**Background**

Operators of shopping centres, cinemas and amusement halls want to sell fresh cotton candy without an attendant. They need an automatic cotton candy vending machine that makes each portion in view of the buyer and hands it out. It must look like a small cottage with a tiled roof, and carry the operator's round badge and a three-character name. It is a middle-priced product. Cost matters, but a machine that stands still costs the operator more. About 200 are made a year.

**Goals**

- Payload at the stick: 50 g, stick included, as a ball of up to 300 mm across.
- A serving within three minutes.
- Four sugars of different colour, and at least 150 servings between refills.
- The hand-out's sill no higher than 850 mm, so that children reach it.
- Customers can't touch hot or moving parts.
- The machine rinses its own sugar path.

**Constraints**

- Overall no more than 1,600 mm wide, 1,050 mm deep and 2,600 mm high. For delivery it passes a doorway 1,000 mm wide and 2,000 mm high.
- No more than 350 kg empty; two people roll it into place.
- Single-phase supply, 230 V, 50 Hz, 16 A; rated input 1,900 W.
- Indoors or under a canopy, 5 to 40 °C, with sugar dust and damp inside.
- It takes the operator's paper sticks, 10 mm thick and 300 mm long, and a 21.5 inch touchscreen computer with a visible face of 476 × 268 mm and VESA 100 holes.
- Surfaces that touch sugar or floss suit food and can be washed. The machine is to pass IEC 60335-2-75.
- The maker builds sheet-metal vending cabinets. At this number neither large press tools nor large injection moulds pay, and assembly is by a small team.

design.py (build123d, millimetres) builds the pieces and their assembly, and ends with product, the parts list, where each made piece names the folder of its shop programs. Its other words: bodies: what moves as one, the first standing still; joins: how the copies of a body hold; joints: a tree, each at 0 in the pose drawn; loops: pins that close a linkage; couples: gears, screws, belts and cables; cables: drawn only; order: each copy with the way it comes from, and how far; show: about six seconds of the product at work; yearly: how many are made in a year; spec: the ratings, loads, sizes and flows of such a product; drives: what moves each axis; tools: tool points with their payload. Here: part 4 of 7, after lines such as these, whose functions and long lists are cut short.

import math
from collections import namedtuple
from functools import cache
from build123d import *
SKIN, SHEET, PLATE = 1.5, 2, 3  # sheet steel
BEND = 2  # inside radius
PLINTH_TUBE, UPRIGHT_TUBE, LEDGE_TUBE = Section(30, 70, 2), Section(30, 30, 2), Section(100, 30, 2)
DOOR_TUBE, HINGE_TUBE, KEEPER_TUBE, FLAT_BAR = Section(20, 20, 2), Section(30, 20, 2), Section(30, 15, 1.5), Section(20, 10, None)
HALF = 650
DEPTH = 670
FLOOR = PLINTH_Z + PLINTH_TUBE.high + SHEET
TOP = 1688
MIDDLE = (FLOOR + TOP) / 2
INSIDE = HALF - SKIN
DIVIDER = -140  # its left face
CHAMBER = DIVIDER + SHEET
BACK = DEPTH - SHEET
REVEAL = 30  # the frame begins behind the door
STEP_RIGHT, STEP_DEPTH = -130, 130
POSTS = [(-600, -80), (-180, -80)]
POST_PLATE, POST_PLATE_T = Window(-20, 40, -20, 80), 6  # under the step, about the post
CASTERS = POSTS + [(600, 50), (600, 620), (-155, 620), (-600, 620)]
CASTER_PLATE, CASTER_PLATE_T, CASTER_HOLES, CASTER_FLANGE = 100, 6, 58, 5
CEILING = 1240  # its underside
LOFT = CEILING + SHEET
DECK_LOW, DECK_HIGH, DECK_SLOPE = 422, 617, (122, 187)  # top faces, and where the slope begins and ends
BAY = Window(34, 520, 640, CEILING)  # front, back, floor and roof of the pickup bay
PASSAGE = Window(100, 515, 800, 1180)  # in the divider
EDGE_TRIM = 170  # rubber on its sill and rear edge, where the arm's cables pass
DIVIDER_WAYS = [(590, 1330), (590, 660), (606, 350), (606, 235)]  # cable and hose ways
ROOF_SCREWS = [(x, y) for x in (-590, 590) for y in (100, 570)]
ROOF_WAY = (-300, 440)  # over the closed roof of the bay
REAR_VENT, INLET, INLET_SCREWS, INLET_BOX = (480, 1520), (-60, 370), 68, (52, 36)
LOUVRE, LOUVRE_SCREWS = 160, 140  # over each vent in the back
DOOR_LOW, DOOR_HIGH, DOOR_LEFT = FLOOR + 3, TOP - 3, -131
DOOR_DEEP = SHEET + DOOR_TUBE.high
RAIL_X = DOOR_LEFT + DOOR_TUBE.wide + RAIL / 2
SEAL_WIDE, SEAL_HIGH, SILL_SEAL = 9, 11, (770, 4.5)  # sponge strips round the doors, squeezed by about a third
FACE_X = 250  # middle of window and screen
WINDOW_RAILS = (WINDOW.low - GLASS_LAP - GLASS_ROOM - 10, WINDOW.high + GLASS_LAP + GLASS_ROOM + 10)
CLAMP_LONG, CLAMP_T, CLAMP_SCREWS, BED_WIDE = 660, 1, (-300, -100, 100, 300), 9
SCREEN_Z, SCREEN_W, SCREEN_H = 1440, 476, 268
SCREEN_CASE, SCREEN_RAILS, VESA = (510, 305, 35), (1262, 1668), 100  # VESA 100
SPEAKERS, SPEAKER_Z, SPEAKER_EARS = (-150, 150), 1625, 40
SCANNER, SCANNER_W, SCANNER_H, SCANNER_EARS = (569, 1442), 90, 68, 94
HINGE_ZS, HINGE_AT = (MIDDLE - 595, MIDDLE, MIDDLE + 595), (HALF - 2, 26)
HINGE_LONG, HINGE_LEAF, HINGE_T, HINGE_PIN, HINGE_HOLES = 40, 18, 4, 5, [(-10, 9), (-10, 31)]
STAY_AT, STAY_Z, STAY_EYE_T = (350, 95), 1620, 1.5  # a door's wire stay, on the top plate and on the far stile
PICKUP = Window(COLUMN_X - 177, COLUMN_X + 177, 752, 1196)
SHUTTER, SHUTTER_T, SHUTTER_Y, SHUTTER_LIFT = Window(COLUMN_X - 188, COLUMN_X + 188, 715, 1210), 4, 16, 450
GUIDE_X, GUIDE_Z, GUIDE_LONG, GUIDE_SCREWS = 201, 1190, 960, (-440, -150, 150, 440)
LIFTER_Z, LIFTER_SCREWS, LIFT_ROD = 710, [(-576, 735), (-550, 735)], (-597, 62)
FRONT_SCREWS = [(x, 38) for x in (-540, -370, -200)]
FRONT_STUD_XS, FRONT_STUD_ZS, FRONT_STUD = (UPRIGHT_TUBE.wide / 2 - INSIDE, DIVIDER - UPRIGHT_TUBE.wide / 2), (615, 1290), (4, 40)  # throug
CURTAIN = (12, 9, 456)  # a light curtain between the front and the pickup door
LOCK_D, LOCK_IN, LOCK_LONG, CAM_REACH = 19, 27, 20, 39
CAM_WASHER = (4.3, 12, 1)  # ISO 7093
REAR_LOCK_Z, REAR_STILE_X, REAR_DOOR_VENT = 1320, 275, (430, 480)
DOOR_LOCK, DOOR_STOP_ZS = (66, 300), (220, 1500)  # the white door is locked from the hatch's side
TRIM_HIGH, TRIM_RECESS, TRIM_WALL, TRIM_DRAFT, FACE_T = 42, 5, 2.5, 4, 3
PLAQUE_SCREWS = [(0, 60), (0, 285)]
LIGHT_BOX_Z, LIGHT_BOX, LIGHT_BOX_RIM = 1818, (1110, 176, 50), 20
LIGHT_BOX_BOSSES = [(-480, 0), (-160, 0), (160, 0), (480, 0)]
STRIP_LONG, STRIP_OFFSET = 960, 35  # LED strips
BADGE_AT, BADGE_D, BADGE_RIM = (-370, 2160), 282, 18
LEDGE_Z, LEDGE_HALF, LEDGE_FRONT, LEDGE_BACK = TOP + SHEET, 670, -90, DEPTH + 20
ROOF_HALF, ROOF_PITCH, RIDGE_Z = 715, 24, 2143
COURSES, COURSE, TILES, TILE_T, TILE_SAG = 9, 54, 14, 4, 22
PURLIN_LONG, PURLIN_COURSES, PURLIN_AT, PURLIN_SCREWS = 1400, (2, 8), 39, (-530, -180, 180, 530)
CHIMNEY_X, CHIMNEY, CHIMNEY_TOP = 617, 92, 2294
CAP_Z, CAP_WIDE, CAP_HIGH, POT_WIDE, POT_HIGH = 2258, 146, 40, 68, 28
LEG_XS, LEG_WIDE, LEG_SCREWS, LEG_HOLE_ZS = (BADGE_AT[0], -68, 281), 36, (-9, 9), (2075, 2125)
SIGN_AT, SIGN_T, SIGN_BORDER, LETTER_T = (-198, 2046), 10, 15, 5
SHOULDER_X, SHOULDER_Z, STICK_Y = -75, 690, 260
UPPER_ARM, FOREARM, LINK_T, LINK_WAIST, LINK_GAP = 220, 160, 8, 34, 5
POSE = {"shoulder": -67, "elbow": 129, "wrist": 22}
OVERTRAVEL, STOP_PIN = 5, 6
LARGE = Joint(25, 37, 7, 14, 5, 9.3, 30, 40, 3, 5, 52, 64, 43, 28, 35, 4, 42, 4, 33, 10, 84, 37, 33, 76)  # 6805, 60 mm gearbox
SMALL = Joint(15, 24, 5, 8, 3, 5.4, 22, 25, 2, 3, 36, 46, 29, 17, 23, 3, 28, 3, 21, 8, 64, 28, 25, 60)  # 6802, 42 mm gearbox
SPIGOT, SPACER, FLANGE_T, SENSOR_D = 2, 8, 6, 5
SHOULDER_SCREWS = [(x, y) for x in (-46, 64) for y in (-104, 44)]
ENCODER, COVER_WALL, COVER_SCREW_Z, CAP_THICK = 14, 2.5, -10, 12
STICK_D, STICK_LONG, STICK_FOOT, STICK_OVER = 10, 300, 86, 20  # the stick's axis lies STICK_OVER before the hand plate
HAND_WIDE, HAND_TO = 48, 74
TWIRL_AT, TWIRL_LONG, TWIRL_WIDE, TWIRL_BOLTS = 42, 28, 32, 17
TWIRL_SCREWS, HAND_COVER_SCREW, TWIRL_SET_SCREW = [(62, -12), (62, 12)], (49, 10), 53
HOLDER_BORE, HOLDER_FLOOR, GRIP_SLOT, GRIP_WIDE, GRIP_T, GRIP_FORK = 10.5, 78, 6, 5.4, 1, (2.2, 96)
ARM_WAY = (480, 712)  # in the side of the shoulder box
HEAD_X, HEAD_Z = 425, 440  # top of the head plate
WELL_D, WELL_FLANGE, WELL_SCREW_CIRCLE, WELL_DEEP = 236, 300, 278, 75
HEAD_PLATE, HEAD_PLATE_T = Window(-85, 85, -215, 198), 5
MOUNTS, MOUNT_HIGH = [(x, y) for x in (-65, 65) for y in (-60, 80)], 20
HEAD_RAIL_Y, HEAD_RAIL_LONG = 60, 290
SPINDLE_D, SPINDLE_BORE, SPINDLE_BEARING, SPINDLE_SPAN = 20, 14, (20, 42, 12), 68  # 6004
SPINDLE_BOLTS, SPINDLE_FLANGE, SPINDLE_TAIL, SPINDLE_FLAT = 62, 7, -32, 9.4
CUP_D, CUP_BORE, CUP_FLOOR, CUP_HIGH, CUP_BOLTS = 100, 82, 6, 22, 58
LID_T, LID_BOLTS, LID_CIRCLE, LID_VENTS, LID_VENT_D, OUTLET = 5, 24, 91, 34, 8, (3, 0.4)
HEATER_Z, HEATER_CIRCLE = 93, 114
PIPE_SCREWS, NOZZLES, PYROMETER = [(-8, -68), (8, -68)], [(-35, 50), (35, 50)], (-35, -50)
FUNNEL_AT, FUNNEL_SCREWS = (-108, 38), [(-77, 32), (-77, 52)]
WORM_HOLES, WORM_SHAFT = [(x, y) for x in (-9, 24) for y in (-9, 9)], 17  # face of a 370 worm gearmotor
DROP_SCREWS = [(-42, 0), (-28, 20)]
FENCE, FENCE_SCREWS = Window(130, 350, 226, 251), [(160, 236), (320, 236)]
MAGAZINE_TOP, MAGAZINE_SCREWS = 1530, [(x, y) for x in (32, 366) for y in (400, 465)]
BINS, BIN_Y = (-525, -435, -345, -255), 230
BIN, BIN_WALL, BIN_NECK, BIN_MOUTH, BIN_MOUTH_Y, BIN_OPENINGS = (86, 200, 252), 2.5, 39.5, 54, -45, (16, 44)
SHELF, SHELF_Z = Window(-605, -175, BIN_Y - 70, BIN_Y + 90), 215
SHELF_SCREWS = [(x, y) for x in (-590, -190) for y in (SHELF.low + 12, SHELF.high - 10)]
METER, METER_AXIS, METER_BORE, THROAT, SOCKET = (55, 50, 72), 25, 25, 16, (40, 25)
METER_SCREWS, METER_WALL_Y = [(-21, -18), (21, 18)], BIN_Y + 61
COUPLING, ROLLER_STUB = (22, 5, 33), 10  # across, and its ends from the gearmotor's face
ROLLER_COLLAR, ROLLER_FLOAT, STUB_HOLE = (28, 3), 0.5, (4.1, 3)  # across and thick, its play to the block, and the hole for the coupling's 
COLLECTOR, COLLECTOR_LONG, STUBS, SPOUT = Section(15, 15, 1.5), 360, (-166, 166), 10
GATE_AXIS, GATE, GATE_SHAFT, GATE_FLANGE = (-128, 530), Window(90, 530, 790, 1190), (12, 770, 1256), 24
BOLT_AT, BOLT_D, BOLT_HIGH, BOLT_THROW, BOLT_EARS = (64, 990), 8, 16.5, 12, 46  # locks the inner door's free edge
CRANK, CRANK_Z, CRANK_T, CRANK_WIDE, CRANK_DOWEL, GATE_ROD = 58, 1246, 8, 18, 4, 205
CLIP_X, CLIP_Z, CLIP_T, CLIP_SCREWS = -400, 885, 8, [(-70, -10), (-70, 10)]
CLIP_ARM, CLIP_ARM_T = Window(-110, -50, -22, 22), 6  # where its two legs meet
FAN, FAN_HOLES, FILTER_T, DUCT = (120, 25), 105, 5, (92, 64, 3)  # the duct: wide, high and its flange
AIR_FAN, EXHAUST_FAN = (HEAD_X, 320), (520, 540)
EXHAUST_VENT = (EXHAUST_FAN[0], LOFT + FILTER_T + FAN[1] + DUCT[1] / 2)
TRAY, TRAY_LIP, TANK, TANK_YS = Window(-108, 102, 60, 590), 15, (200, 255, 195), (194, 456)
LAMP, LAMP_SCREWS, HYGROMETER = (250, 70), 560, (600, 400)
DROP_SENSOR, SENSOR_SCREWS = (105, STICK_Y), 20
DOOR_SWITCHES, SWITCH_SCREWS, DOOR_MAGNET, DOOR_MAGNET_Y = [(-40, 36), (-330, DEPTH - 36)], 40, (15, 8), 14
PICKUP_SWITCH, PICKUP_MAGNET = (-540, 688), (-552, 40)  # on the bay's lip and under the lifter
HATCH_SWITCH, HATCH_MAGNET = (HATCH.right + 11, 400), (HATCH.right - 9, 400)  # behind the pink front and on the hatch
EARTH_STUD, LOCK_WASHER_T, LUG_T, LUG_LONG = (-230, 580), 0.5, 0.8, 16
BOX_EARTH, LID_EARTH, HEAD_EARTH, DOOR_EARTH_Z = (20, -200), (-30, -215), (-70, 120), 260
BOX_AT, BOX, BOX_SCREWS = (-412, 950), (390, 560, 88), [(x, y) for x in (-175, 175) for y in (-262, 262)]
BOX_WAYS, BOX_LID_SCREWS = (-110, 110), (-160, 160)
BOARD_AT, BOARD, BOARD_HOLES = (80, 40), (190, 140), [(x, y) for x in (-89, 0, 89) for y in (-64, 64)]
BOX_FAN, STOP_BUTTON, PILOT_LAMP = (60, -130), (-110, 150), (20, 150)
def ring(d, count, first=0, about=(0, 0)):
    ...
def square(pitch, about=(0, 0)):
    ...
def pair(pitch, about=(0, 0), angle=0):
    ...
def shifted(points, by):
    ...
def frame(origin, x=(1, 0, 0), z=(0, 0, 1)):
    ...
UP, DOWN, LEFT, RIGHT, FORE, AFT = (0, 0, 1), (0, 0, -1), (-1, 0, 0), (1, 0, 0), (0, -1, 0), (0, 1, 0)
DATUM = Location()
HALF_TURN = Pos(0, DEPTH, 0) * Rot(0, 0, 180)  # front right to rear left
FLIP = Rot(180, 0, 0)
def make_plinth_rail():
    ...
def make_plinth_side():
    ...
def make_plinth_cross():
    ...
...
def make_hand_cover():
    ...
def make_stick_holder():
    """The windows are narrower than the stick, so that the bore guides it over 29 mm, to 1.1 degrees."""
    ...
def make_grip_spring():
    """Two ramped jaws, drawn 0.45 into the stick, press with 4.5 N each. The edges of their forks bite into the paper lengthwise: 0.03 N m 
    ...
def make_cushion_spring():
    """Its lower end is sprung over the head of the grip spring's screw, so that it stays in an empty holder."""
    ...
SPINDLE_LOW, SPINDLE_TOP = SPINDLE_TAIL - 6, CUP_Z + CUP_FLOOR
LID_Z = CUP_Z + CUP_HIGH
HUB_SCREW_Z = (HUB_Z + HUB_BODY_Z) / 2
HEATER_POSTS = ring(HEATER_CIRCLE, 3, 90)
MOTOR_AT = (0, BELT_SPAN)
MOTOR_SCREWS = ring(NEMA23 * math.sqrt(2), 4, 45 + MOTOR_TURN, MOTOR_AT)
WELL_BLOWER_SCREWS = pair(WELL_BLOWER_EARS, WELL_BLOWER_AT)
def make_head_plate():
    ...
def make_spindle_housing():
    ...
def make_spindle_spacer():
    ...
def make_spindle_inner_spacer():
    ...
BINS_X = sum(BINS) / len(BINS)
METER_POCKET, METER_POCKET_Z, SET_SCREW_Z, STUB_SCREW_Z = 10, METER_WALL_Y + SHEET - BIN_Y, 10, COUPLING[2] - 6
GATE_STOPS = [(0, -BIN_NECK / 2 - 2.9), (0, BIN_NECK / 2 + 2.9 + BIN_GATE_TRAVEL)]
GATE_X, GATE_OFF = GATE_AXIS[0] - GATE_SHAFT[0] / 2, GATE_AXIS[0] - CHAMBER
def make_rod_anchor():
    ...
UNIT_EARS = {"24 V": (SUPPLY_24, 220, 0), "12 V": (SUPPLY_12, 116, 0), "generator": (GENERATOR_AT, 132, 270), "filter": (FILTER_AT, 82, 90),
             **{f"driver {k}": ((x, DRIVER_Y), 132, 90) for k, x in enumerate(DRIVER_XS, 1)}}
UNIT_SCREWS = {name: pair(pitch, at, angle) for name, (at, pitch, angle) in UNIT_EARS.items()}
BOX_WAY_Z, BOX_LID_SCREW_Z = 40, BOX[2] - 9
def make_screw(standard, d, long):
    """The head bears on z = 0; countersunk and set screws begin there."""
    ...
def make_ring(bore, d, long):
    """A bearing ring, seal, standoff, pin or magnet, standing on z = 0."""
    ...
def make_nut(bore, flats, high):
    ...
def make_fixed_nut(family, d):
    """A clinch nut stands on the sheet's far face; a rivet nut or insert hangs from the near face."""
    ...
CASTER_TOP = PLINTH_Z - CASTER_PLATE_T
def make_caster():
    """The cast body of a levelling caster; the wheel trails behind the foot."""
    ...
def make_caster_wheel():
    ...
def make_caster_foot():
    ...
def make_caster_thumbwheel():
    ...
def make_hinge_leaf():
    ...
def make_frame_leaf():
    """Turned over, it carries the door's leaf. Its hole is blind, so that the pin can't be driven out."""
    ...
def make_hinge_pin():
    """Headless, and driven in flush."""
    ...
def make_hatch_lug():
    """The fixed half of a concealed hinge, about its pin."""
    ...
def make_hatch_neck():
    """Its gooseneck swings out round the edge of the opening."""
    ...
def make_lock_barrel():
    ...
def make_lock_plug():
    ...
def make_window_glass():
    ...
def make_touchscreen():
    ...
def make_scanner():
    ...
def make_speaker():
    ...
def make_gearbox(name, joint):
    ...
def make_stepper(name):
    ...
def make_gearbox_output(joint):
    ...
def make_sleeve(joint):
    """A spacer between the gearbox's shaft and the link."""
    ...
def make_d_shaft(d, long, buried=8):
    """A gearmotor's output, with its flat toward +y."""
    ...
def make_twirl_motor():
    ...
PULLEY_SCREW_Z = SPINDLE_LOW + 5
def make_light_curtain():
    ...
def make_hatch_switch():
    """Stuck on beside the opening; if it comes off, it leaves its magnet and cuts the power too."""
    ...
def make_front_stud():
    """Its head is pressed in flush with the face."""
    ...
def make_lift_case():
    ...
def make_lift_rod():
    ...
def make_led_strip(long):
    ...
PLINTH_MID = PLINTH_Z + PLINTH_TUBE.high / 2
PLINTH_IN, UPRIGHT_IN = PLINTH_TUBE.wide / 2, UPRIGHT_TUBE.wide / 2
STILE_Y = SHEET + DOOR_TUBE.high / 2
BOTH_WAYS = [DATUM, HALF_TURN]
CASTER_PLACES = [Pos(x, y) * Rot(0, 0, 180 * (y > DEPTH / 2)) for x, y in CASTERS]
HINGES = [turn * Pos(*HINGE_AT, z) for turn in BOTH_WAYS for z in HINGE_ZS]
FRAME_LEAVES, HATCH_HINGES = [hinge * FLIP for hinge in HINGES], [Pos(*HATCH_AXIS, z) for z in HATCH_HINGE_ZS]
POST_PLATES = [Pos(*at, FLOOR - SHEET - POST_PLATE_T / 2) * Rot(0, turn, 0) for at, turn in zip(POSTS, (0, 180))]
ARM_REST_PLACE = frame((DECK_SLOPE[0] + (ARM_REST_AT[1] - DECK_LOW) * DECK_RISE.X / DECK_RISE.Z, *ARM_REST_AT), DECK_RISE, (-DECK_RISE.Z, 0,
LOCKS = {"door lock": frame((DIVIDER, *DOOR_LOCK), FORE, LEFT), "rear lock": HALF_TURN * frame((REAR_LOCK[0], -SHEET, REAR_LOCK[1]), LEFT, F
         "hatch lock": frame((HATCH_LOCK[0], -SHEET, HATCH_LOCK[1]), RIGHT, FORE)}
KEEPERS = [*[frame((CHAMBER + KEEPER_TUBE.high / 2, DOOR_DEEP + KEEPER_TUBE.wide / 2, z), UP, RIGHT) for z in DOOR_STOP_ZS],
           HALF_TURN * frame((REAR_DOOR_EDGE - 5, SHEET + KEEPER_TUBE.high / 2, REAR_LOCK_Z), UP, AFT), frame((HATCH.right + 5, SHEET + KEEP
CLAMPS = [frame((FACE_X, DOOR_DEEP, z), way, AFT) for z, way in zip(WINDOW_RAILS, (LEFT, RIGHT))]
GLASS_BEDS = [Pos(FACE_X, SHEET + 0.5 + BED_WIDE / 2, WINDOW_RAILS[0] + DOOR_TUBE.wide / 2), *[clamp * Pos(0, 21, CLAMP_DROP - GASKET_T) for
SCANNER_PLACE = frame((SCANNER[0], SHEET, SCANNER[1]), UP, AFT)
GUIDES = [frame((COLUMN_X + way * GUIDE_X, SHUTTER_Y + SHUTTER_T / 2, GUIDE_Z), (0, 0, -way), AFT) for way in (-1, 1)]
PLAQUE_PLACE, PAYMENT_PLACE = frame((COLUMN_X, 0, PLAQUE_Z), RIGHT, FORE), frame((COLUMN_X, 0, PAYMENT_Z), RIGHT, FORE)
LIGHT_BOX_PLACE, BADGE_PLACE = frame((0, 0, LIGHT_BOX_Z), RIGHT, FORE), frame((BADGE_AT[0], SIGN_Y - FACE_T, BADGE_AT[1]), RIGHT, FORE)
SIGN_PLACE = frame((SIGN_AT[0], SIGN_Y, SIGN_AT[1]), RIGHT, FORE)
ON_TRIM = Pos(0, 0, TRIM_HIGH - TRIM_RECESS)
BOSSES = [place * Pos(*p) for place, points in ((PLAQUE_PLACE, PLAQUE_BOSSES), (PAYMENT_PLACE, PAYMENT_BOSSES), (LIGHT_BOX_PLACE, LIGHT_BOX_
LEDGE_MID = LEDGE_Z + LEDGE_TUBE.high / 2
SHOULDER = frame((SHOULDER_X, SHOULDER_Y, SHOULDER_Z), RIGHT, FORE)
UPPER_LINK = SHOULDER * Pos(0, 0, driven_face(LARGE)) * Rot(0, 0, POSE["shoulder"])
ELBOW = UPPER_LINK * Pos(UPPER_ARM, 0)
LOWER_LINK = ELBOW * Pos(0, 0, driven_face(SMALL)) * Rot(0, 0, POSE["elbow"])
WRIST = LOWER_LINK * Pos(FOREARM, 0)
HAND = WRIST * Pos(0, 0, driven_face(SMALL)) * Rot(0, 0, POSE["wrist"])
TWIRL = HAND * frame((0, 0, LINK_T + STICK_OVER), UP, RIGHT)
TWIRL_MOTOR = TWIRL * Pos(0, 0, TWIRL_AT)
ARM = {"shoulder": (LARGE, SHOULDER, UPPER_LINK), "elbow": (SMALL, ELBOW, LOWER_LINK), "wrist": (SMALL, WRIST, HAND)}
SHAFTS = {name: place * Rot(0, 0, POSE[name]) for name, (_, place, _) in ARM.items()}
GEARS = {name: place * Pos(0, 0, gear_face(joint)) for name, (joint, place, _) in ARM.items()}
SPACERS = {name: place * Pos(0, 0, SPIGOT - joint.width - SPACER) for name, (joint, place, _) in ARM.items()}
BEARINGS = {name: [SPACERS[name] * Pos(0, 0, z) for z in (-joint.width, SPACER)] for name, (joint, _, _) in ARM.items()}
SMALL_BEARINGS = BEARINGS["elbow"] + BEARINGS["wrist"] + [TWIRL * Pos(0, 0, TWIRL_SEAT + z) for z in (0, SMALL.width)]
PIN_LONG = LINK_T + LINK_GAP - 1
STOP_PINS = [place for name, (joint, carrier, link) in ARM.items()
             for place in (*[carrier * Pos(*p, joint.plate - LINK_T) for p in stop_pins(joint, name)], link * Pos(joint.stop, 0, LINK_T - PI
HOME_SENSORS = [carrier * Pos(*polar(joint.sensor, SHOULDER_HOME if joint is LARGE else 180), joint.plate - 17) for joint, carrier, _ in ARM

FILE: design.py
HEAD = Pos(HEAD_X, STICK_Y, HEAD_Z)
HEAD_MOTOR = HEAD * Pos(*MOTOR_AT)
WELL = Pos(*WELL_AT, DECK_HIGH)
SPINDLE_BEARINGS = [HEAD * Pos(0, 0, z) for z in (0, SPINDLE_SPAN - SPINDLE_BEARING[2])]
PIPE_BUSHES = [HEAD * Pos(0, 0, SPINDLE_TOP), HEAD * Pos(0, 0, SPINDLE_LOW) * FLIP]
METERS = [Pos(x, BIN_Y, SHELF_Z) for x in BINS]
SUGAR_MOTORS = [frame((x, METER_WALL_Y + SHEET, SHELF_Z + METER_AXIS), RIGHT, FORE) for x in BINS]
BIN_PLACES = [meter * Pos(0, 0, METER[2] - SOCKET[1]) for meter in METERS]
COLLECTOR_PLACE = Pos(BINS_X, BIN_Y, SHELF_Z - SHEET - COLLECTOR.high / 2)
WORMS = SUGAR_MOTORS + [motor for motor, _ in BRACKETS]
DRIVE_HUBS = [BLADE_MOTOR, LIFT_MOTOR]
CRANK_PLACE = Pos(*GATE_AXIS, CRANK_Z) * Rot(0, 0, -45)
ROD_PLACE = Pos(*ROD_ANCHOR, CRANK_Z + CRANK_T + 5)
CLIP = Pos(CLIP_X, STICK_Y, CLIP_Z)
LIFT_PLACE = Pos(*LIFT_ROD, FLOOR)
TRAY_X = (TRAY.left + TRAY.right) / 2
LIGHT_SENSORS = [Pos(*DROP_SENSOR, CEILING) * FLIP, CLIP * Pos(*CLIP_SENSOR) * Rot(0, 0, 90)]
BOX_PLACE = frame((BOX_AT[0], BAY.right + FLAT_BAR.high, BOX_AT[1]), LEFT, AFT)
IN_BOX, ON_LID = BOX_PLACE * Pos(0, 0, SHEET), BOX_PLACE * Pos(0, 0, BOX[2] + SHEET + BEND)
UNITS = {name: IN_BOX * Pos(*at) * Rot(0, 0, angle) for name, (at, _, angle) in UNIT_EARS.items()}
BOARD_PLACE = BOX_PLACE * Pos(*BOARD_AT, 8)
FILTERS = [Pos(*AIR_FAN, FLOOR), Pos(*EXHAUST_FAN, LOFT)]
FANS = [*[place * Pos(0, 0, FILTER_T) for place in FILTERS], ON_LID * Pos(*BOX_FAN, -SHEET) * FLIP]
LOUVRES = [frame((x, DEPTH, z), LEFT, AFT) for x, z in (REAR_VENT, EXHAUST_VENT, (-REAR_DOOR_VENT[0], REAR_DOOR_VENT[1]))]
DOOR_SEALS = [frame((CHAMBER, STILE_Y, MIDDLE), UP, RIGHT), *[turn * frame((HINGE_AT[0] - HINGE_LEAF - SEAL_WIDE / 2 - 0.5, REVEAL, MIDDLE), UP, FORE) for turn in BOTH_WAYS]]
SILL_SEALS = [frame(((DOOR_LEFT + HALF) / 2, STILE_Y, z), RIGHT, way) for z, way in ((DOOR_LOW, DOWN), (DOOR_HIGH, UP))]
DOOR_MAGNETS = [*[turn * Pos(x, DOOR_MAGNET_Y, DOOR_LOW + SHEET) for turn, x in zip(BOTH_WAYS, (DOOR_SWITCHES[0][0], -DOOR_SWITCHES[1][0]))], Pos(*PICKUP_MAGNET, LIFTER_Z - DOOR_MAGNET[1]),
                frame((HATCH_MAGNET[0], SHEET, HATCH_MAGNET[1]), RIGHT, AFT)]
HATCH_SWITCH_PLACE = frame((HATCH_SWITCH[0], SHEET, HATCH_SWITCH[1]), RIGHT, AFT)
EDGE_TRIMS = [frame((DIVIDER + SHEET / 2, PASSAGE.right - 20 - EDGE_TRIM / 2, PASSAGE.low), AFT, UP), frame((DIVIDER + SHEET / 2, PASSAGE.right, PASSAGE.low + 20 + EDGE_TRIM / 2), UP, FORE)]
CURTAINS = [frame((x, SHEET, (PICKUP.low + PICKUP.high) / 2), LEFT, AFT) for x in (PICKUP.left - 1 - CURTAIN[0] / 2, PICKUP.right + 1 + CURTAIN[0] / 2)]
BOLT_PLACE, PICKUP_SWITCH_PLACE = frame((CHAMBER, *BOLT_AT), UP, RIGHT), frame((PICKUP_SWITCH[0], BAY.left + SKIN, PICKUP_SWITCH[1]), LEFT, AFT)
INLET_PLACE = frame((INLET[0], DEPTH, INLET[1]), LEFT, AFT)
GROMMETS = [*[frame((DIVIDER, y, z), AFT, RIGHT) for y, z in DIVIDER_WAYS], frame((SHOULDER_BOX.right, *ARM_WAY), AFT, RIGHT), Pos(*CEILING_WAY, CEILING), Pos(*ROOF_WAY, TOP + SHEET) * FLIP,
            *[BOX_PLACE * frame((x, way * (BOX[1] / 2 - SHEET), BOX_WAY_Z), RIGHT, (0, way, 0)) for way in (-1, 1) for x in BOX_WAYS]]
DOORS = {"white door": (DATUM, DOOR_LEFT + DOOR_TUBE.wide / 2), "rear door": (HALF_TURN, REAR_STILE_X)}
STAY_EYES = {f"{name} {end}": turn * place for name, (turn, x) in DOORS.items() for end, place in (("stay", frame((x, DOOR_DEEP, STAY_Z), RIGHT, AFT)), ("anchor", frame((*STAY_AT, TOP), LEFT, DOWN)))}
DOOR_EARTH = frame((HALF - HINGE_TUBE.wide, STILE_Y, DOOR_EARTH_Z), UP, LEFT)

EARTHS = {"floor": Pos(*EARTH_STUD, FLOOR), "box": IN_BOX * Pos(*BOX_EARTH) * Rot(0, 0, 180), "lid": ON_LID * Pos(*LID_EARTH, -SHEET) * FLIP * Rot(0, 0, 180),
          "head": HEAD * Pos(*HEAD_EARTH) * Rot(0, 0, 90), "white door": DOOR_EARTH, "rear door": HALF_TURN * DOOR_EARTH}

# ================================================================ screws
CENTRE = [(0, 0)]
STANDARDS = {"Button screw": "ISO7380", "Cap screw": "ISO4762", "Flat screw": "ISO10642", "Hex bolt": "ISO4017", "Set screw": "ISO4026", "Tapping screw": "TAPPING", "Tile screw": "TAPPING"}


def seats(place, points, z=0.0, under=False):
    """Places for screws whose heads bear on a face of the given frame."""
    return [place * Pos(x, y, z) * (FLIP if under else DATUM) for x, y in points]


def from_behind(points, y):
    return [frame((x, y, z), RIGHT, AFT) for x, z in points]


def radial(place, z, r, way=AFT):
    return [place * Plane((way[0] * r, way[1] * r, z), z_dir=way).location]


def joint_screws(name, carrier, link):
    joint, place, driven = ARM[name]
    return {f"{name} gearbox": (f"Cap screw M{joint.bolt}x{5 * joint.bolt + 15}", carrier, seats(place, ring(joint.bolt_circle, 4, 45), joint.plate - joint.bolt - 0.3)),
            f"{name} flange": (f"Flat screw M{joint.flange_bolt}x12", link, seats(driven, ring(joint.flange_circle, 4, 45), LINK_T)),
            f"{name} centre": (f"Flat screw M{joint.bolt}x25", link, seats(driven, [(0, 0)], LINK_T))}


def hinge_screws(leaves):
    return [leaf * seat for leaf in leaves for seat in from_behind(HINGE_HOLES, 0)]


# Each set of screws: what they are, the body that carries them, and their places. Those of the arm, the head and the hubs go in with threadlocker: in the head's hub, cup and lid, a grade for 300 C.
SCREWS = {
    "posts": ("Cap screw M8x25", "cabinet", seats(DATUM, POSTS, FLOOR - SHEET - POST_PLATE_T, True)),
    **{f"casters {name}": ("Hex bolt M6x10", "cabinet", seats(DATUM, [p for at in CASTERS for p in square(CASTER_HOLES, at)[k:k + 2]], CASTER_TOP - CASTER_FLANGE, True)) for name, k in (("left", 0), ("right", 2))},
    "white door jamb": ("Flat screw M4x12", "cabinet", hinge_screws(FRAME_LEAVES[:3])),
    "white door stile": ("Flat screw M4x12", "white door", hinge_screws(HINGES[:3])),
    "rear door jamb": ("Flat screw M4x12", "cabinet", hinge_screws(FRAME_LEAVES[3:])),
    "rear door stile": ("Flat screw M4x12", "rear door", hinge_screws(HINGES[3:])),
    **{f"{name} stay": ("Button screw M4x10", name, seats(STAY_EYES[f"{name} stay"], CENTRE, STAY_EYE_T)) for name in DOORS},
    **{f"{name} anchor": ("Button screw M4x6", "cabinet", seats(STAY_EYES[f"{name} anchor"], CENTRE, STAY_EYE_T)) for name in DOORS},
    **{name: ("Cap screw M4x6", name, seats(lock, [(0, 0)], -LOCK_LONG - SHEET - CAM_WASHER[2], True)) for name, lock in LOCKS.items()},
    "glass": ("Button screw M4x12", "white door", [s for clamp in CLAMPS for s in seats(clamp, [(x, 0) for x in CLAMP_SCREWS], CLAMP_T)]),
    "screen": ("Button screw M4x8", "white door", from_behind(square(VESA, (FACE_X, SCREEN_Z)), 2 * SHEET + SCREEN_CASE[2])),
    "screen bracket": ("Button screw M4x12", "white door", from_behind([p for z in SCREEN_RAILS for p in pair(VESA, (FACE_X, z))], DOOR_DEEP + SHEET)),
    "speakers": ("Button screw M4x12", "white door", from_behind([(FACE_X + x, SCREEN_RAILS[1]) for x in SPEAKER_SCREWS], DOOR_DEEP + SHEET)),
    "scanner": ("Button screw M3x6", "white door", seats(SCANNER_PLACE, pair(SCANNER_EARS), 8)),
    "guides": ("Button screw M4x20", "cabinet", [s for guide in GUIDES for s in seats(guide, [(z, 0) for z in GUIDE_SCREWS], 6)]),
    "lifter": ("Button screw M4x8", "pickup door", [frame((x, SHUTTER_Y, z), RIGHT, FORE) for x, z in LIFTER_SCREWS]),
    "lift rod": ("Cap screw M6x12", "pickup door", seats(DATUM, [LIFT_ROD], LIFTER_Z + SHEET)),
    "lift case": ("Button screw M4x8", "cabinet", seats(DATUM, LIFT_ROD_SCREWS, FLOOR + 4)),
    "front foot": ("Button screw M4x6", "cabinet", seats(DATUM, FRONT_SCREWS, FLOOR + SHEET)),
    "front head": ("Button screw M4x6", "cabinet", seats(DATUM, FRONT_SCREWS, TOP - SHEET, True)),
    "trim": ("Tapping screw 4.2x13", "cabinet", from_behind(TRIM_BOSSES + EAVE_HOLES, SHEET)),
    "plaque face": ("Tapping screw 4.2x13", "cabinet", seats(PLAQUE_PLACE * ON_TRIM, PLAQUE_SCREWS, FACE_T)),
    "light box": ("Tapping screw 4.2x13", "cabinet", from_behind(shifted(LIGHT_BOX_BOSSES, (0, LIGHT_BOX_Z)), SKIN)),
    "badge": ("Tapping screw 4.2x13", "cabinet", from_behind(shifted(BADGE_BOSSES, BADGE_AT), SIGN_Y + PLATE)),
    "sign": ("Button screw M4x10", "cabinet", from_behind(shifted(SIGN_SCREWS, SIGN_AT), SIGN_Y + PLATE)),
    "roof": ("Cap screw M5x12", "cabinet", seats(DATUM, ROOF_SCREWS, TOP, True)),
    **{name: ("Tile screw 4.2x13", "cabinet", [s for k in PURLIN_COURSES for s in seats(slope * course(k), [(x, PURLIN_AT) for x in PURLIN_SCREWS])]) for name, slope in zip(("front tiles", "rear tiles"), SLOPES)},
    "sign legs": ("Tile screw 4.2x13", "cabinet", seats(LEG_FOOT, [(x, PURLIN_AT) for x in LEG_SCREW_XS], PLATE)),
    "chimney caps": ("Tile screw 4.2x13", "cabinet", seats(DATUM, CAP_SCREWS, POT_UNDERSIDE + TRIM_WALL)),
    "shoulder plate": ("Flat screw M5x16", "cabinet", seats(SHOULDER, SHOULDER_SCREWS, LARGE.plate)),
    **joint_screws("shoulder", "cabinet", "upper arm"), **joint_screws("elbow", "upper arm", "forearm"), **joint_screws("wrist", "forearm", "hand"),
    "shoulder cap": ("Cap screw M3x16", "upper arm", seats(UPPER_LINK, cap_screws(LARGE), LINK_T + CAP_THICK - 3.3)),
    "elbow cap": ("Cap screw M3x16", "forearm", seats(LOWER_LINK, cap_screws(SMALL), LINK_T + CAP_THICK - 3.3)),
    **{f"{name} cover {k}": ("Button screw M3x8", body, radial(ARM[name][1], COVER_SCREW_Z, COVER_ROOM.high + COVER_WALL + COVER_DRAFT * COVER_SCREW_Z, way))
       for name, body in (("elbow", "upper arm"), ("wrist", "forearm")) for k, way in ((1, FORE), (2, AFT))},
    "twirl motor": ("Cap screw M2.5x6", "hand", seats(TWIRL_MOTOR, pair(TWIRL_BOLTS), 3)),
    "twirl housing": ("Flat screw M3x16", "hand", seats(HAND, TWIRL_SCREWS, 0, True)),
    **{f"hand cover {k}": ("Button screw M3x12", "hand", radial(TWIRL * Pos(COVER_SCREW_X, 0), HAND_COVER_SCREW[0], HAND_WIDE / 2, way)) for k, way in ((1, FORE), (2, AFT))},
    "holder": ("Set screw M3x4", "holder", radial(TWIRL, TWIRL_SET_SCREW, 5.5, RIGHT)),
    "grip spring": ("Cap screw M2.5x6", "holder", seats(TWIRL, [(0, 0)], HOLDER_FLOOR + GRIP_T)),
    "spindle housing": ("Cap screw M5x12", "cabinet", seats(HEAD, ring(SPINDLE_BOLTS, 4, 45), SPINDLE_FLANGE)),
    **{f"hub {k}": ("Set screw M4x8", "head", radial(HEAD, HUB_SCREW_Z, SPINDLE_FLAT + 8, way)) for k, way in ((1, RIGHT), (2, LEFT))},
    "cup": ("Cap screw M5x16", "head", seats(HEAD, ring(CUP_BOLTS, 4, 45), SPINDLE_TOP)),
    "lid": ("Hex bolt M4x12", "head", seats(HEAD, ring(LID_CIRCLE, LID_BOLTS), LID_Z + LID_T)),
    "lid centre": ("Hex bolt M4x10", "head", seats(HEAD, [(0, 0)], LID_Z + LID_T)),
    "heater posts": ("Button screw M4x12", "cabinet", seats(HEAD, HEATER_POSTS, -HEAD_PLATE_T, True)),
    "heater": ("Cap screw M4x8", "cabinet", seats(HEAD, HEATER_POSTS, HEATER_Z + 2)),
    "head motor": ("Button screw M4x12", "cabinet", seats(HEAD, MOTOR_SCREWS, -HEAD_PLATE_T, True)),
    "spindle pulley": ("Set screw M4x6", "head", radial(HEAD, PULLEY_SCREW_Z, SPINDLE_D / 2 + 5.99, RIGHT)),
    "motor pulley": ("Set screw M4x6", "head rotor", radial(HEAD_MOTOR, PULLEY_SCREW_Z, 9.5, RIGHT)),
    "pipe": ("Button screw M4x8", "cabinet", seats(HEAD, PIPE_SCREWS, -HEAD_PLATE_T - PLATE - LOCK_WASHER_T, True)),
    "well blower": ("Button screw M4x8", "cabinet", seats(HEAD, WELL_BLOWER_SCREWS, 4)),
    "funnel": ("Button screw M4x6", "cabinet", seats(HEAD, FUNNEL_SCREWS, SHEET)),
    "mounts": ("Cap screw M5x10", "cabinet", seats(HEAD, MOUNTS)),
    "well": ("Button screw M4x6", "cabinet", seats(WELL, ring(WELL_SCREW_CIRCLE, 5, 90), SKIN)),
    "shelf": ("Button screw M4x6", "cabinet", seats(DATUM, SHELF_SCREWS, FLOOR + SHEET)),
    "meters": ("Button screw M4x10", "cabinet", [s for meter in METERS for s in seats(meter, METER_SCREWS, -SHEET, True)]),
    "sugar motors": ("Button screw M3x6", "cabinet", [s for motor in SUGAR_MOTORS for s in seats(motor, WORM_HOLES, SHEET)]),
    **{f"sugar roller {k}": ("Set screw M4x8", f"sugar roller {k}", radial(motor, SET_SCREW_Z, 10.5)) for k, motor in enumerate(SUGAR_MOTORS, 1)},
    **{f"roller stub {k}": ("Set screw M4x8", f"sugar roller {k}", radial(motor, STUB_SCREW_Z, ROLLER_STUB / 2 - STUB_HOLE[1] + 8)) for k, motor in enumerate(SUGAR_MOTORS, 1)},
    **{f"bin gate {k}": ("Button screw M3x4", f"bin gate {k}", seats(place, GATE_STOPS, BIN_WALL + SHEET)) for k, place in enumerate(BIN_PLACES, 1)},
    **{f"{name} motor": ("Button screw M3x6", "cabinet", seats(motor, WORM_HOLES, SHEET)) for name, (motor, _) in zip(("blade", "stick roller", "stick lift"), BRACKETS)},
    **{f"{name} bracket": ("Button screw M4x6", "cabinet", bracket_feet(*bracket)) for name, bracket in zip(("blade", "stick roller", "stick lift"), BRACKETS)},
    **{name: ("Set screw M3x4", name, radial(hub, SET_SCREW_Z - 1, 6.5)) for name, hub in zip(("blade", "stick lift"), DRIVE_HUBS)},
    "stick roller": ("Set screw M4x8", "stick roller", radial(ROLLER_MOTOR, SET_SCREW_Z, 10.5)),
    "magazine": ("Button screw M4x6", "cabinet", seats(DATUM, MAGAZINE_SCREWS, LOFT + SHEET)),
    "fence": ("Button screw M4x6", "cabinet", seats(DATUM, FENCE_SCREWS, LOFT + SKIN)),
    "stick guide": ("Button screw M4x8", "cabinet", seats(Pos(*DROP_AT), DROP_SCREWS, LOFT + 4)),
    "door bearings": ("Cap screw M4x25", "cabinet", [frame((GATE_AXIS[0] + GATE_OFF, y, z), AFT, RIGHT) for y, z in GATE_BLOCK_HOLES]),
    "clip": ("Button screw M4x12", "cabinet", seats(CLIP, CLIP_SCREWS, CLIP_T)),
    "drop sensor": ("Button screw M3x8", "cabinet", seats(LIGHT_SENSORS[0], pair(SENSOR_SCREWS), 4)),
    "clip sensor": ("Button screw M3x8", "cabinet", seats(LIGHT_SENSORS[1], pair(SENSOR_SCREWS), 4)),
    "hygrometer": ("Button screw M3x8", "cabinet", seats(DATUM, pair(SENSOR_SCREWS, HYGROMETER), CEILING - 4, True)),
    "lamp": ("Button screw M4x8", "cabinet", seats(DATUM, pair(LAMP_SCREWS, LAMP), CEILING - 4, True)),
    "pumps": ("Button screw M4x8", "cabinet", seats(DATUM, PUMP_SCREWS + SWITCH_HOLES, FLOOR + 4)),
    **{f"{name} earth": (f"Cap screw M4x{10 if on_door else 6}", name if on_door else "cabinet", seats(place, CENTRE, LOCK_WASHER_T + LUG_T)) for name, place in EARTHS.items() for on_door in ["door" in name]},
    "air fan": ("Cap screw M4x35", "cabinet", seats(FANS[0], square(FAN_HOLES), FAN[1])),
    "exhaust fan": ("Cap screw M4x40", "cabinet", seats(FANS[1], square(FAN_HOLES), FAN[1] + DUCT[2])),
    "box fan": ("Cap screw M4x30", "cabinet", seats(FANS[2], square(FAN_HOLES), FAN[1])),
    "louvres": ("Button screw M4x8", "cabinet", [s for louvre in LOUVRES[:2] for s in seats(louvre, square(LOUVRE_SCREWS), 4)]),
    "door louvre": ("Button screw M4x8", "rear door", seats(LOUVRES[2], square(LOUVRE_SCREWS), 4)),
    "door bolt": ("Button screw M4x8", "cabinet", seats(BOLT_PLACE, pair(BOLT_EARS), 4)),
    "pickup switch": ("Button screw M4x8", "cabinet", seats(PICKUP_SWITCH_PLACE, pair(SWITCH_SCREWS), 4)),
    "inlet": ("Button screw M3x8", "cabinet", seats(INLET_PLACE, pair(INLET_SCREWS), 3)),
    "box": ("Button screw M4x10", "cabinet", seats(IN_BOX, BOX_SCREWS)),
    "units": ("Button screw M4x8", "cabinet", [s for name, points in UNIT_SCREWS.items() if name != "rail" for s in seats(IN_BOX, points, 4)]),
    "rail": ("Button screw M4x6", "cabinet", seats(IN_BOX, UNIT_SCREWS["rail"], 1)),
    "board": ("Button screw M3x6", "cabinet", seats(BOARD_PLACE, BOARD_HOLES, 1.6)),
    **{f"box lid {k}": ("Button screw M4x6", "cabinet", [BOX_PLACE * frame((x, way * (BOX[1] / 2 + SHEET), BOX_LID_SCREW_Z), RIGHT, (0, way, 0)) for x in BOX_LID_SCREWS]) for k, way in ((1, -1), (2, 1))},
}

# Thin metal and plastic get their threads from nuts: the piece that holds them, and for each set of screws how far they sit under the heads.
CLINCHED = {
    "Floor": {"lift case": 6, "front foot": 4, "shelf": 4, "pumps": 6, "floor earth": 3.3, "air fan": 32},
    "Ceiling": {"blade bracket": 4, "stick roller bracket": 4, "stick lift bracket": 4, "magazine": 4, "fence": 3.5, "stick guide": 6, "drop sensor": 6, "hygrometer": 6, "lamp": 6, "exhaust fan": 35},
    "Electrical box": {"units": 6, "rail": 3, "box earth": 3.3, "box lid 1": 4, "box lid 2": 4}, "Box lid": {"box fan": 27, "lid earth": 3.3},
    "Top plate": {"front head": 4, "white door anchor": 3.5, "rear door anchor": 3.5}, "Deck": {"well": 3.5},
    "Divider": {"door bearings": 22, "door bolt": 6}, "Shoulder box": {"shoulder plate": 13}, "Rear skin": {"inlet": 5, "louvres": 6}, "Door lifter": {"lifter": 6},
    "Rear door": {"door louvre": 6}, "Pickup bay": {"pickup switch": 5.5},
}
RIVETED = {
    "Hinge upright 1": {"white door jamb": 4}, "Hinge upright 2": {"rear door jamb": 4}, "Hinge stile": {"white door stile": 4, "white door earth": 1.3},
    "Rear hinge stile": {"rear door stile": 4, "rear door earth": 1.3}, "Window rail 1 2": {"glass": 1}, "Screen rail 1 2": {"screen bracket": 2}, "Screen rail 2": {"speakers": 2},
    "Head rail 1 2": {"mounts": 25}, "Left ledge, Right ledge": {"roof": 2}, "Stile": {"white door stay": 1.5}, "Rear stile": {"rear door stay": 1.5},
}
INSERTED = {"Sign board": {"sign": 3}}
NUT_FAMILIES = {"Clinch nut": (CLINCHED, FLIP, "press"), "Rivet nut": (RIVETED, DATUM, "crimp"), "Insert": (INSERTED, DATUM, "press")}
NUTS = {label: (f"{family} {SCREWS[label][0].split()[-1].partition('x')[0]}", SCREWS[label][1], [seat * Pos(0, 0, -depth) * way for seat in SCREWS[label][2]])
        for family, (holders, way, _) in NUT_FAMILIES.items() for sets in holders.values() for label, depth in sets.items()}


def numbered(sets):
    """The names of each set's copies, and how many there are of each kind."""
    names, counts = {}, {}
    for label, (kind, _, places) in sets.items():
        names[label] = [f"{kind}-{counts.get(kind, 0) + k + 1}" for k in range(len(places))]
        counts[kind] = counts.get(kind, 0) + len(places)
    return names, counts


SCREW_NAMES, SCREW_COUNTS = numbered(SCREWS)
NUT_NAMES = numbered(NUTS)[0]


def screws(kind):
    """Every screw of one kind, in the order of the sets."""
    family, _, size = kind.rpartition(" ")
    d, long = map(float, size.lstrip("M").split("x"))
    return [place * make_screw(STANDARDS[family], d, long) for name, _, places in SCREWS.values() if name == kind for place in places]


def nuts(kind):
    family, _, size = kind.rpartition(" M")
    return [place * make_fixed_nut(family, int(size)) for name, _, places in NUTS.values() if name == kind for place in places]


def copies(piece, places):
    return [place * piece for place in places]


if __name__ == "__main__":
    assembly = Compound(children=[
        *copies(make_plinth_rail(), [turn * Pos(0, PLINTH_IN, PLINTH_MID) for turn in BOTH_WAYS]),  # Plinth rail
        *copies(make_plinth_side(), [turn * frame((HALF - PLINTH_IN, DEPTH / 2, PLINTH_MID), AFT) for turn in BOTH_WAYS]),  # Plinth side
        frame((DIVIDER - UPRIGHT_IN, DEPTH / 2, PLINTH_MID), AFT) * make_plinth_cross(),  # Plinth cross-1
        Pos((STEP_RIGHT - HALF) / 2, PLINTH_IN - STEP_DEPTH, PLINTH_MID) * make_step_front(),  # Step front-1
        *copies(make_step_side(), [frame((x, -STEP_DEPTH / 2, PLINTH_MID), FORE, z) for x, z in ((PLINTH_IN - HALF, UP), (STEP_RIGHT - PLINTH_IN, DOWN))]),  # Step side
        *copies(make_caster_plate(), [Pos(*p, CASTER_TOP) for p in CASTERS]),  # Caster plate
        *copies(make_post_plate(), POST_PLATES),  # Post plate
        DATUM * make_floor(),  # Floor-1
        *copies(make_front_upright(), [frame((x, SHEET + UPRIGHT_IN, MIDDLE), UP, RIGHT) for x in FRONT_STUD_XS]),  # Front upright
        *copies(make_upright(), [frame((x, BACK - UPRIGHT_IN, MIDDLE), UP, RIGHT) for x in (DIVIDER - UPRIGHT_IN, INSIDE - UPRIGHT_IN)]),  # Upright
        *copies(make_hinge_upright(), [turn * frame((INSIDE - UPRIGHT_IN, HINGE_UPRIGHT_Y, MIDDLE), UP, FORE) for turn in BOTH_WAYS]),  # Hinge upright
        *copies(make_side_skin(), BOTH_WAYS),  # Side skin
        DATUM * make_rear_skin(),  # Rear skin-1
        DATUM * make_divider(),  # Divider-1
        DATUM * make_top_plate(),  # Top plate-1
        DATUM * make_bay(),  # Pickup bay-1
        DATUM * make_deck(),  # Deck-1
        DATUM * make_ceiling(),  # Ceiling-1
        DATUM * make_shoulder_box(),  # Shoulder box-1
        DATUM * make_shoulder_box_side(),  # Shoulder box side-1
        *copies(make_head_rail(), [frame((HEAD_X + x, STICK_Y + HEAD_RAIL_Y, HEAD_RAIL_Z), AFT) for x, _ in MOUNTS[::2]]),  # Head rail
        *copies(make_rail_leg(), [frame((HEAD_X + x, STICK_Y + HEAD_RAIL_Y + way * (HEAD_RAIL_LONG / 2 - UPRIGHT_IN), FLOOR + RAIL_LEG / 2), UP, RIGHT) for x, _ in MOUNTS[::2] for way in (-1, 1)]),  # Rail leg
        *copies(make_box_rail(), [BOX_PLACE * Pos(0, y, -FLAT_BAR.high / 2) for _, y in BOX_SCREWS[:2]]),  # Box rail
        *copies(make_keeper(), KEEPERS),  # Keeper
        Pos(TRAY_X, (TRAY.low + TRAY.high) / 2, FLOOR) * make_tank_tray(),  # Tank tray-1
        CLIP * make_clip_arm(),  # Clip arm-1
        CLIP * frame((CLIP_ARM.right - UPRIGHT_IN, 0, -CLIP_ARM_T - CLIP_POST / 2), UP, RIGHT) * make_clip_post(),  # Clip post-1
        ARM_REST_PLACE * make_arm_rest(),  # Arm rest-1
        Pos(*ROD_ANCHOR, LOFT) * make_rod_anchor(),  # Rod anchor-1
        *copies(make_post(), [Pos(*p, FLOOR) for p in POSTS]),  # Post
        *copies(make_caster(), CASTER_PLACES),  # Caster
        *copies(make_caster_wheel(), CASTER_PLACES),  # Caster wheel
        *copies(make_caster_foot(), [place * Pos(0, -10) for place in CASTER_PLACES]),  # Caster foot
        *copies(make_caster_thumbwheel(), [place * Pos(0, -10) for place in CASTER_PLACES]),  # Caster thumbwheel

        DATUM * make_white_front(),  # White front-1
        HALF_TURN * make_rear_door(),  # Rear door-1
        *copies(make_stile(), [frame((DOOR_LEFT + DOOR_TUBE.wide / 2, STILE_Y, MIDDLE), UP, AFT)]),  # Stile
        *copies(make_hinge_stile(), [frame((HALF - HINGE_TUBE.wide / 2, STILE_Y, MIDDLE), UP, AFT)]),  # Hinge stile
        HALF_TURN * frame((REAR_STILE_X, STILE_Y, MIDDLE), UP, AFT) * make_stile(),  # Rear stile-1
        HALF_TURN * frame((HALF - HINGE_TUBE.wide / 2, STILE_Y, MIDDLE), UP, AFT) * make_hinge_stile(),  # Rear hinge stile-1
        *copies(make_window_rail(), [frame((RAIL_X, STILE_Y, z), LEFT, AFT) for z in WINDOW_RAILS]),  # Window rail
        *copies(make_screen_rail(), [frame((RAIL_X, STILE_Y, z), LEFT, AFT) for z in SCREEN_RAILS]),  # Screen rail
        Pos(DOOR_LEFT + DOOR_TUBE.wide / 2, DOOR_DEEP, DOOR_LOCK[1]) * make_door_catch(),  # Door catch-1
        DATUM * make_window_gasket(),  # Window gasket-1
        DATUM * make_window_glass(),  # Window glass-1
        *copies(make_glass_bed(), GLASS_BEDS),  # Glass bed
        *copies(make_glass_clamp(), CLAMPS),  # Glass clamp
        frame((FACE_X, 0, SCREEN_Z), RIGHT, FORE) * make_touchscreen(),  # Touchscreen-1
        DATUM * make_screen_bracket(),  # Screen bracket-1
        SCANNER_PLACE * make_scanner(),  # Scanner-1
        *copies(make_speaker(), [frame((FACE_X + x, SHEET, SPEAKER_Z), LEFT, AFT) for x in SPEAKERS]),  # Speaker
        *copies(make_ring(3, 4.2, 8), [*seats(SCANNER_PLACE, pair(SCANNER_EARS), -SHEET), *seats(BOARD_PLACE, BOARD_HOLES, -8)]),  # Standoff
        *copies(make_door_seal(), DOOR_SEALS),  # Door seal
        *copies(make_sill_seal(), SILL_SEALS),  # Sill seal
        *copies(make_frame_leaf(), FRAME_LEAVES),  # Frame leaf
        *copies(make_hinge_leaf(), HINGES),  # Hinge leaf
        *copies(make_hinge_pin(), HINGES),  # Hinge pin
        *copies(make_hatch_lug(), HATCH_HINGES),  # Hatch lug
        *copies(make_hatch_neck(), HATCH_HINGES),  # Hatch neck
        *copies(make_lock_barrel(), LOCKS.values()),  # Lock barrel
        *copies(make_lock_plug(), LOCKS.values()),  # Lock plug
        *copies(make_nut(LOCK_D, 22, 4), [lock * Pos(0, 0, -4 - sheets * SHEET) for lock, sheets in zip(LOCKS.values(), (1, 2, 2))]),  # Lock nut
        *copies(make_lock_cam(), [lock * Pos(0, 0, -LOCK_LONG - SHEET) for lock in LOCKS.values()]),  # Lock cam
        *copies(make_ring(*CAM_WASHER), [lock * Pos(0, 0, -LOCK_LONG - SHEET - CAM_WASHER[2]) for lock in LOCKS.values()]),  # Cam washer

        *copies(make_lock_plate(), [LOCKS[name] * Pos(0, 0, -SHEET) for name in ("rear lock", "hatch lock")]),  # Lock plate
        *copies(make_ring(0, *DOOR_MAGNET), DOOR_MAGNETS),  # Door magnet
        DATUM * make_pink_front(),  # Pink front-1
        *copies(make_front_stud(), from_behind(FRONT_STUDS, 0)),  # Front stud
        *copies(make_nut(4, 7, 3.2), from_behind(FRONT_STUDS, SHEET + UPRIGHT_TUBE.wide)),  # Front nut
        *copies(make_light_curtain(), CURTAINS),  # Light curtain
        DATUM * make_hatch(),  # Hatch-1
        HATCH_SWITCH_PLACE * make_hatch_switch(),  # Hatch switch-1
        *copies(make_guide_stile(), [guide * Pos(0, 0, -6 - FLAT_BAR.high / 2) for guide in GUIDES]),  # Guide stile
        *copies(make_shutter_guide(), GUIDES),  # Shutter guide
        DATUM * make_pickup_door(),  # Pickup door-1
        DATUM * make_door_lifter(),  # Door lifter-1
        LIFT_PLACE * make_lift_case(),  # Lift case-1
        LIFT_PLACE * make_lift_rod(),  # Lift rod-1
        CLIP * make_pickup_clip(),  # Pickup clip-1

        PLAQUE_PLACE * make_plaque_shell(),  # Plaque shell-1
        PLAQUE_PLACE * ON_TRIM * make_plaque_face(),  # Plaque face-1
        EAVE_BARS[0] * make_right_eave(),  # Right eave-1
        EAVE_BARS[1] * make_left_eave(),  # Left eave-1
        PAYMENT_PLACE * make_payment_shell(),  # Payment shell-1
        PAYMENT_PLACE * ON_TRIM * make_payment_face(),  # Payment face-1
        LIGHT_BOX_PLACE * make_light_box_shell(),  # Light box shell-1
        LIGHT_BOX_PLACE * ON_TRIM * make_light_box_face(),  # Light box face-1
        BADGE_PLACE * make_badge_shell(),  # Badge shell-1
        BADGE_PLACE * ON_TRIM * make_badge_face(),  # Badge face-1
        BADGE_PLACE * make_badge_back(),  # Badge back-1
        *copies(make_trim_boss(), BOSSES),  # Trim boss
        *copies(make_led_strip(STRIP_LONG), seats(LIGHT_BOX_PLACE, pair(2 * STRIP_OFFSET, angle=90))),  # Light strip
        *copies(make_led_strip(0.7 * BADGE_D), seats(BADGE_PLACE, [(0, 0), (0, 60)])),  # Badge strip
        *copies(make_ledge_rail(), [frame((0, y + way[0] * LEDGE_TUBE.wide / 2, LEDGE_MID), way) for y, way in ((LEDGE_FRONT, RIGHT), (LEDGE_BACK, LEFT))]),  # Ledge rail
        frame((LEDGE_X, LEDGE_Y, LEDGE_MID), FORE, DOWN) * make_right_ledge(),  # Right ledge-1
        frame((-LEDGE_X, LEDGE_Y, LEDGE_MID), AFT, DOWN) * make_left_ledge(),  # Left ledge-1
        DATUM * make_front_fascia(),  # Front fascia-1
        HALF_TURN * make_rear_fascia(),  # Rear fascia-1
        *copies(make_gable(), BOTH_WAYS),  # Gable
        FRONT_SLOPE * PURLINS[0] * make_sign_purlin(),  # Sign purlin-1
        *copies(make_purlin(), [slope * purlin for slope in SLOPES for purlin in PURLINS][1:]),  # Purlin
        DATUM * make_ridge_crest(),  # Ridge crest-1
        *copies(make_ridge_seal(), [turn * Pos(0, (DEPTH - SHEET) / 2, RIDGE_Z) for turn in BOTH_WAYS]),  # Ridge seal
        *copies(make_chimney_half(), [Pos(way * CHIMNEY_X, DEPTH / 2) * Rot(0, 0, turn) for way in (-1, 1) for turn in (0, 180)]),  # Chimney half
        *copies(make_chimney_cap(), [Pos(way * CHIMNEY_X, DEPTH / 2, CAP_Z) for way in (-1, 1)]),  # Chimney cap
        *copies(make_eave_course(), [slope * course(0) for slope in SLOPES]),  # Eave course
        *copies(make_odd_course(), [slope * course(k) for slope, ks in zip(SLOPES, ((1, 5, 7), (1, 3, 5, 7))) for k in ks]),  # Odd course
        *copies(make_even_course(), [slope * course(k) for slope in SLOPES for k in (4, 6)]),  # Even course
        SLOPES[0] * course(PURLIN_COURSES[0]) * make_sign_course(),  # Sign course-1
        SLOPES[0] * course(3) * make_cable_course(),  # Cable course-1
        SLOPES[1] * course(PURLIN_COURSES[0]) * make_purlin_course(),  # Purlin course-1
        *copies(make_ridge_course(), [slope * course(PURLIN_COURSES[1]) for slope in SLOPES]),  # Ridge course
        *copies(make_eave_board(), [slope * course(0) for slope in SLOPES]),  # Eave board
        *copies(make_barge_board(), [slope * Pos(way * (ROOF_HALF - TILE_T / 2), 0) for slope in SLOPES for way in (-1, 1)]),  # Barge board
        *copies(make_sign_leg(), [Pos(x, 0) for x in LEG_XS]),  # Sign leg
        SIGN_PLACE * make_sign_board(),  # Sign board-1
        SIGN_PLACE * Pos(0, 0, SIGN_T) * make_first_character(),  # First character-1
        SIGN_PLACE * Pos(0, 0, SIGN_T) * make_second_character(),  # Second character-1
        SIGN_PLACE * Pos(0, 0, SIGN_T) * make_third_character(),  # Third character-1

        SHOULDER * make_shoulder_plate(),  # Shoulder plate-1
        UPPER_LINK * make_upper_arm(),  # Upper arm-1
        LOWER_LINK * make_forearm(),  # Forearm-1
        HAND * make_hand_plate(),  # Hand plate-1
        SHOULDER * make_shoulder_housing(),  # Shoulder housing-1
        *copies(make_joint_housing(), [ELBOW, WRIST]),  # Joint housing
        SHAFTS["shoulder"] * make_shoulder_shaft(),  # Shoulder shaft-1
        *copies(make_joint_shaft(), [SHAFTS["elbow"], SHAFTS["wrist"]]),  # Joint shaft
        SPACERS["shoulder"] * make_shoulder_spacer(),  # Shoulder spacer-1
        *copies(make_joint_spacer(), [SPACERS["elbow"], SPACERS["wrist"]]),  # Joint spacer
        SPACERS["shoulder"] * make_shoulder_inner_spacer(),  # Shoulder inner spacer-1
        *copies(make_joint_inner_spacer(), [SPACERS["elbow"], SPACERS["wrist"]]),  # Joint inner spacer
        *copies(make_ring(LARGE.bore, 28.8, LARGE.width), BEARINGS["shoulder"]),  # Large inner ring
        *copies(make_ring(29, LARGE.outer, LARGE.width), BEARINGS["shoulder"]),  # Large outer ring
        *copies(make_ring(SMALL.bore, 17.9, SMALL.width), SMALL_BEARINGS),  # Small inner ring
        *copies(make_ring(18.1, SMALL.outer, SMALL.width), SMALL_BEARINGS),  # Small outer ring
        SHOULDER * Pos(0, 0, LARGE.plate - LARGE.seal_wide - 1) * make_ring(LARGE.collar, LARGE.seal, LARGE.seal_wide),  # Large lip seal-1
        *copies(make_ring(SMALL.collar, SMALL.seal, SMALL.seal_wide), [place * Pos(0, 0, SMALL.plate - SMALL.seal_wide - 1) for place in (ELBOW, WRIST)]),  # Small lip seal
        GEARS["shoulder"] * make_gearbox("shoulder", LARGE),  # Shoulder gearbox-1
        GEARS["elbow"] * make_gearbox("elbow", SMALL),  # Elbow gearbox-1
        GEARS["wrist"] * make_gearbox("wrist", SMALL),  # Wrist gearbox-1
        GEARS["shoulder"] * make_stepper("shoulder"),  # Shoulder motor-1
        GEARS["elbow"] * make_stepper("elbow"),  # Elbow motor-1
        GEARS["wrist"] * make_stepper("wrist"),  # Wrist motor-1
        GEARS["shoulder"] * Rot(0, 0, POSE["shoulder"]) * make_gearbox_output(LARGE),  # Shoulder output-1
        GEARS["elbow"] * Rot(0, 0, POSE["elbow"]) * make_gearbox_output(SMALL),  # Elbow output-1
        GEARS["wrist"] * Rot(0, 0, POSE["wrist"]) * make_gearbox_output(SMALL),  # Wrist output-1
        GEARS["shoulder"] * make_sleeve(LARGE),  # Large sleeve-1
        *copies(make_sleeve(SMALL), [GEARS["elbow"], GEARS["wrist"]]),  # Small sleeve
        *copies(make_ring(0, STOP_PIN, PIN_LONG), STOP_PINS),  # Stop pin
        *copies(make_ring(0, SENSOR_D, 20), HOME_SENSORS),  # Home sensor
        *copies(make_ring(0, 4, 2), [link * Pos(-joint.sensor, 0) for joint, _, link in ARM.values()]),  # Home magnet
        UPPER_LINK * Pos(0, 0, LINK_T) * make_shoulder_cap(),  # Shoulder cap-1
        LOWER_LINK * Pos(0, 0, LINK_T) * make_elbow_cap(),  # Elbow cap-1
        *copies(make_drive_cover(), [ELBOW, WRIST]),  # Drive cover
        TWIRL * make_twirl_housing(),  # Twirl housing-1
        TWIRL_MOTOR * make_twirl_motor(),  # Twirl motor-1
        TWIRL_MOTOR * Rot(0, 0, -90) * make_d_shaft(4, 14),  # Twirl output-1
        TWIRL * make_hand_cover(),  # Hand cover-1
        TWIRL * make_stick_holder(),  # Stick holder-1
        TWIRL * make_grip_spring(),  # Grip spring-1
        TWIRL * Pos(0, 0, HOLDER_FLOOR + GRIP_T) * make_cushion_spring(),  # Cushion spring-1
        TWIRL * Pos(0, 0, STICK_FOOT) * make_ring(0, STICK_D, STICK_LONG),  # Stick-1

        HEAD * make_head_plate(),  # Head plate-1
        HEAD * make_spindle_housing(),  # Spindle housing-1
        HEAD * make_spindle_spacer(),  # Spindle spacer-1
        HEAD * make_spindle_inner_spacer(),  # Spindle inner spacer-1
        *copies(make_ring(SPINDLE_D, 27, SPINDLE_BEARING[2]), SPINDLE_BEARINGS),  # Spindle inner ring
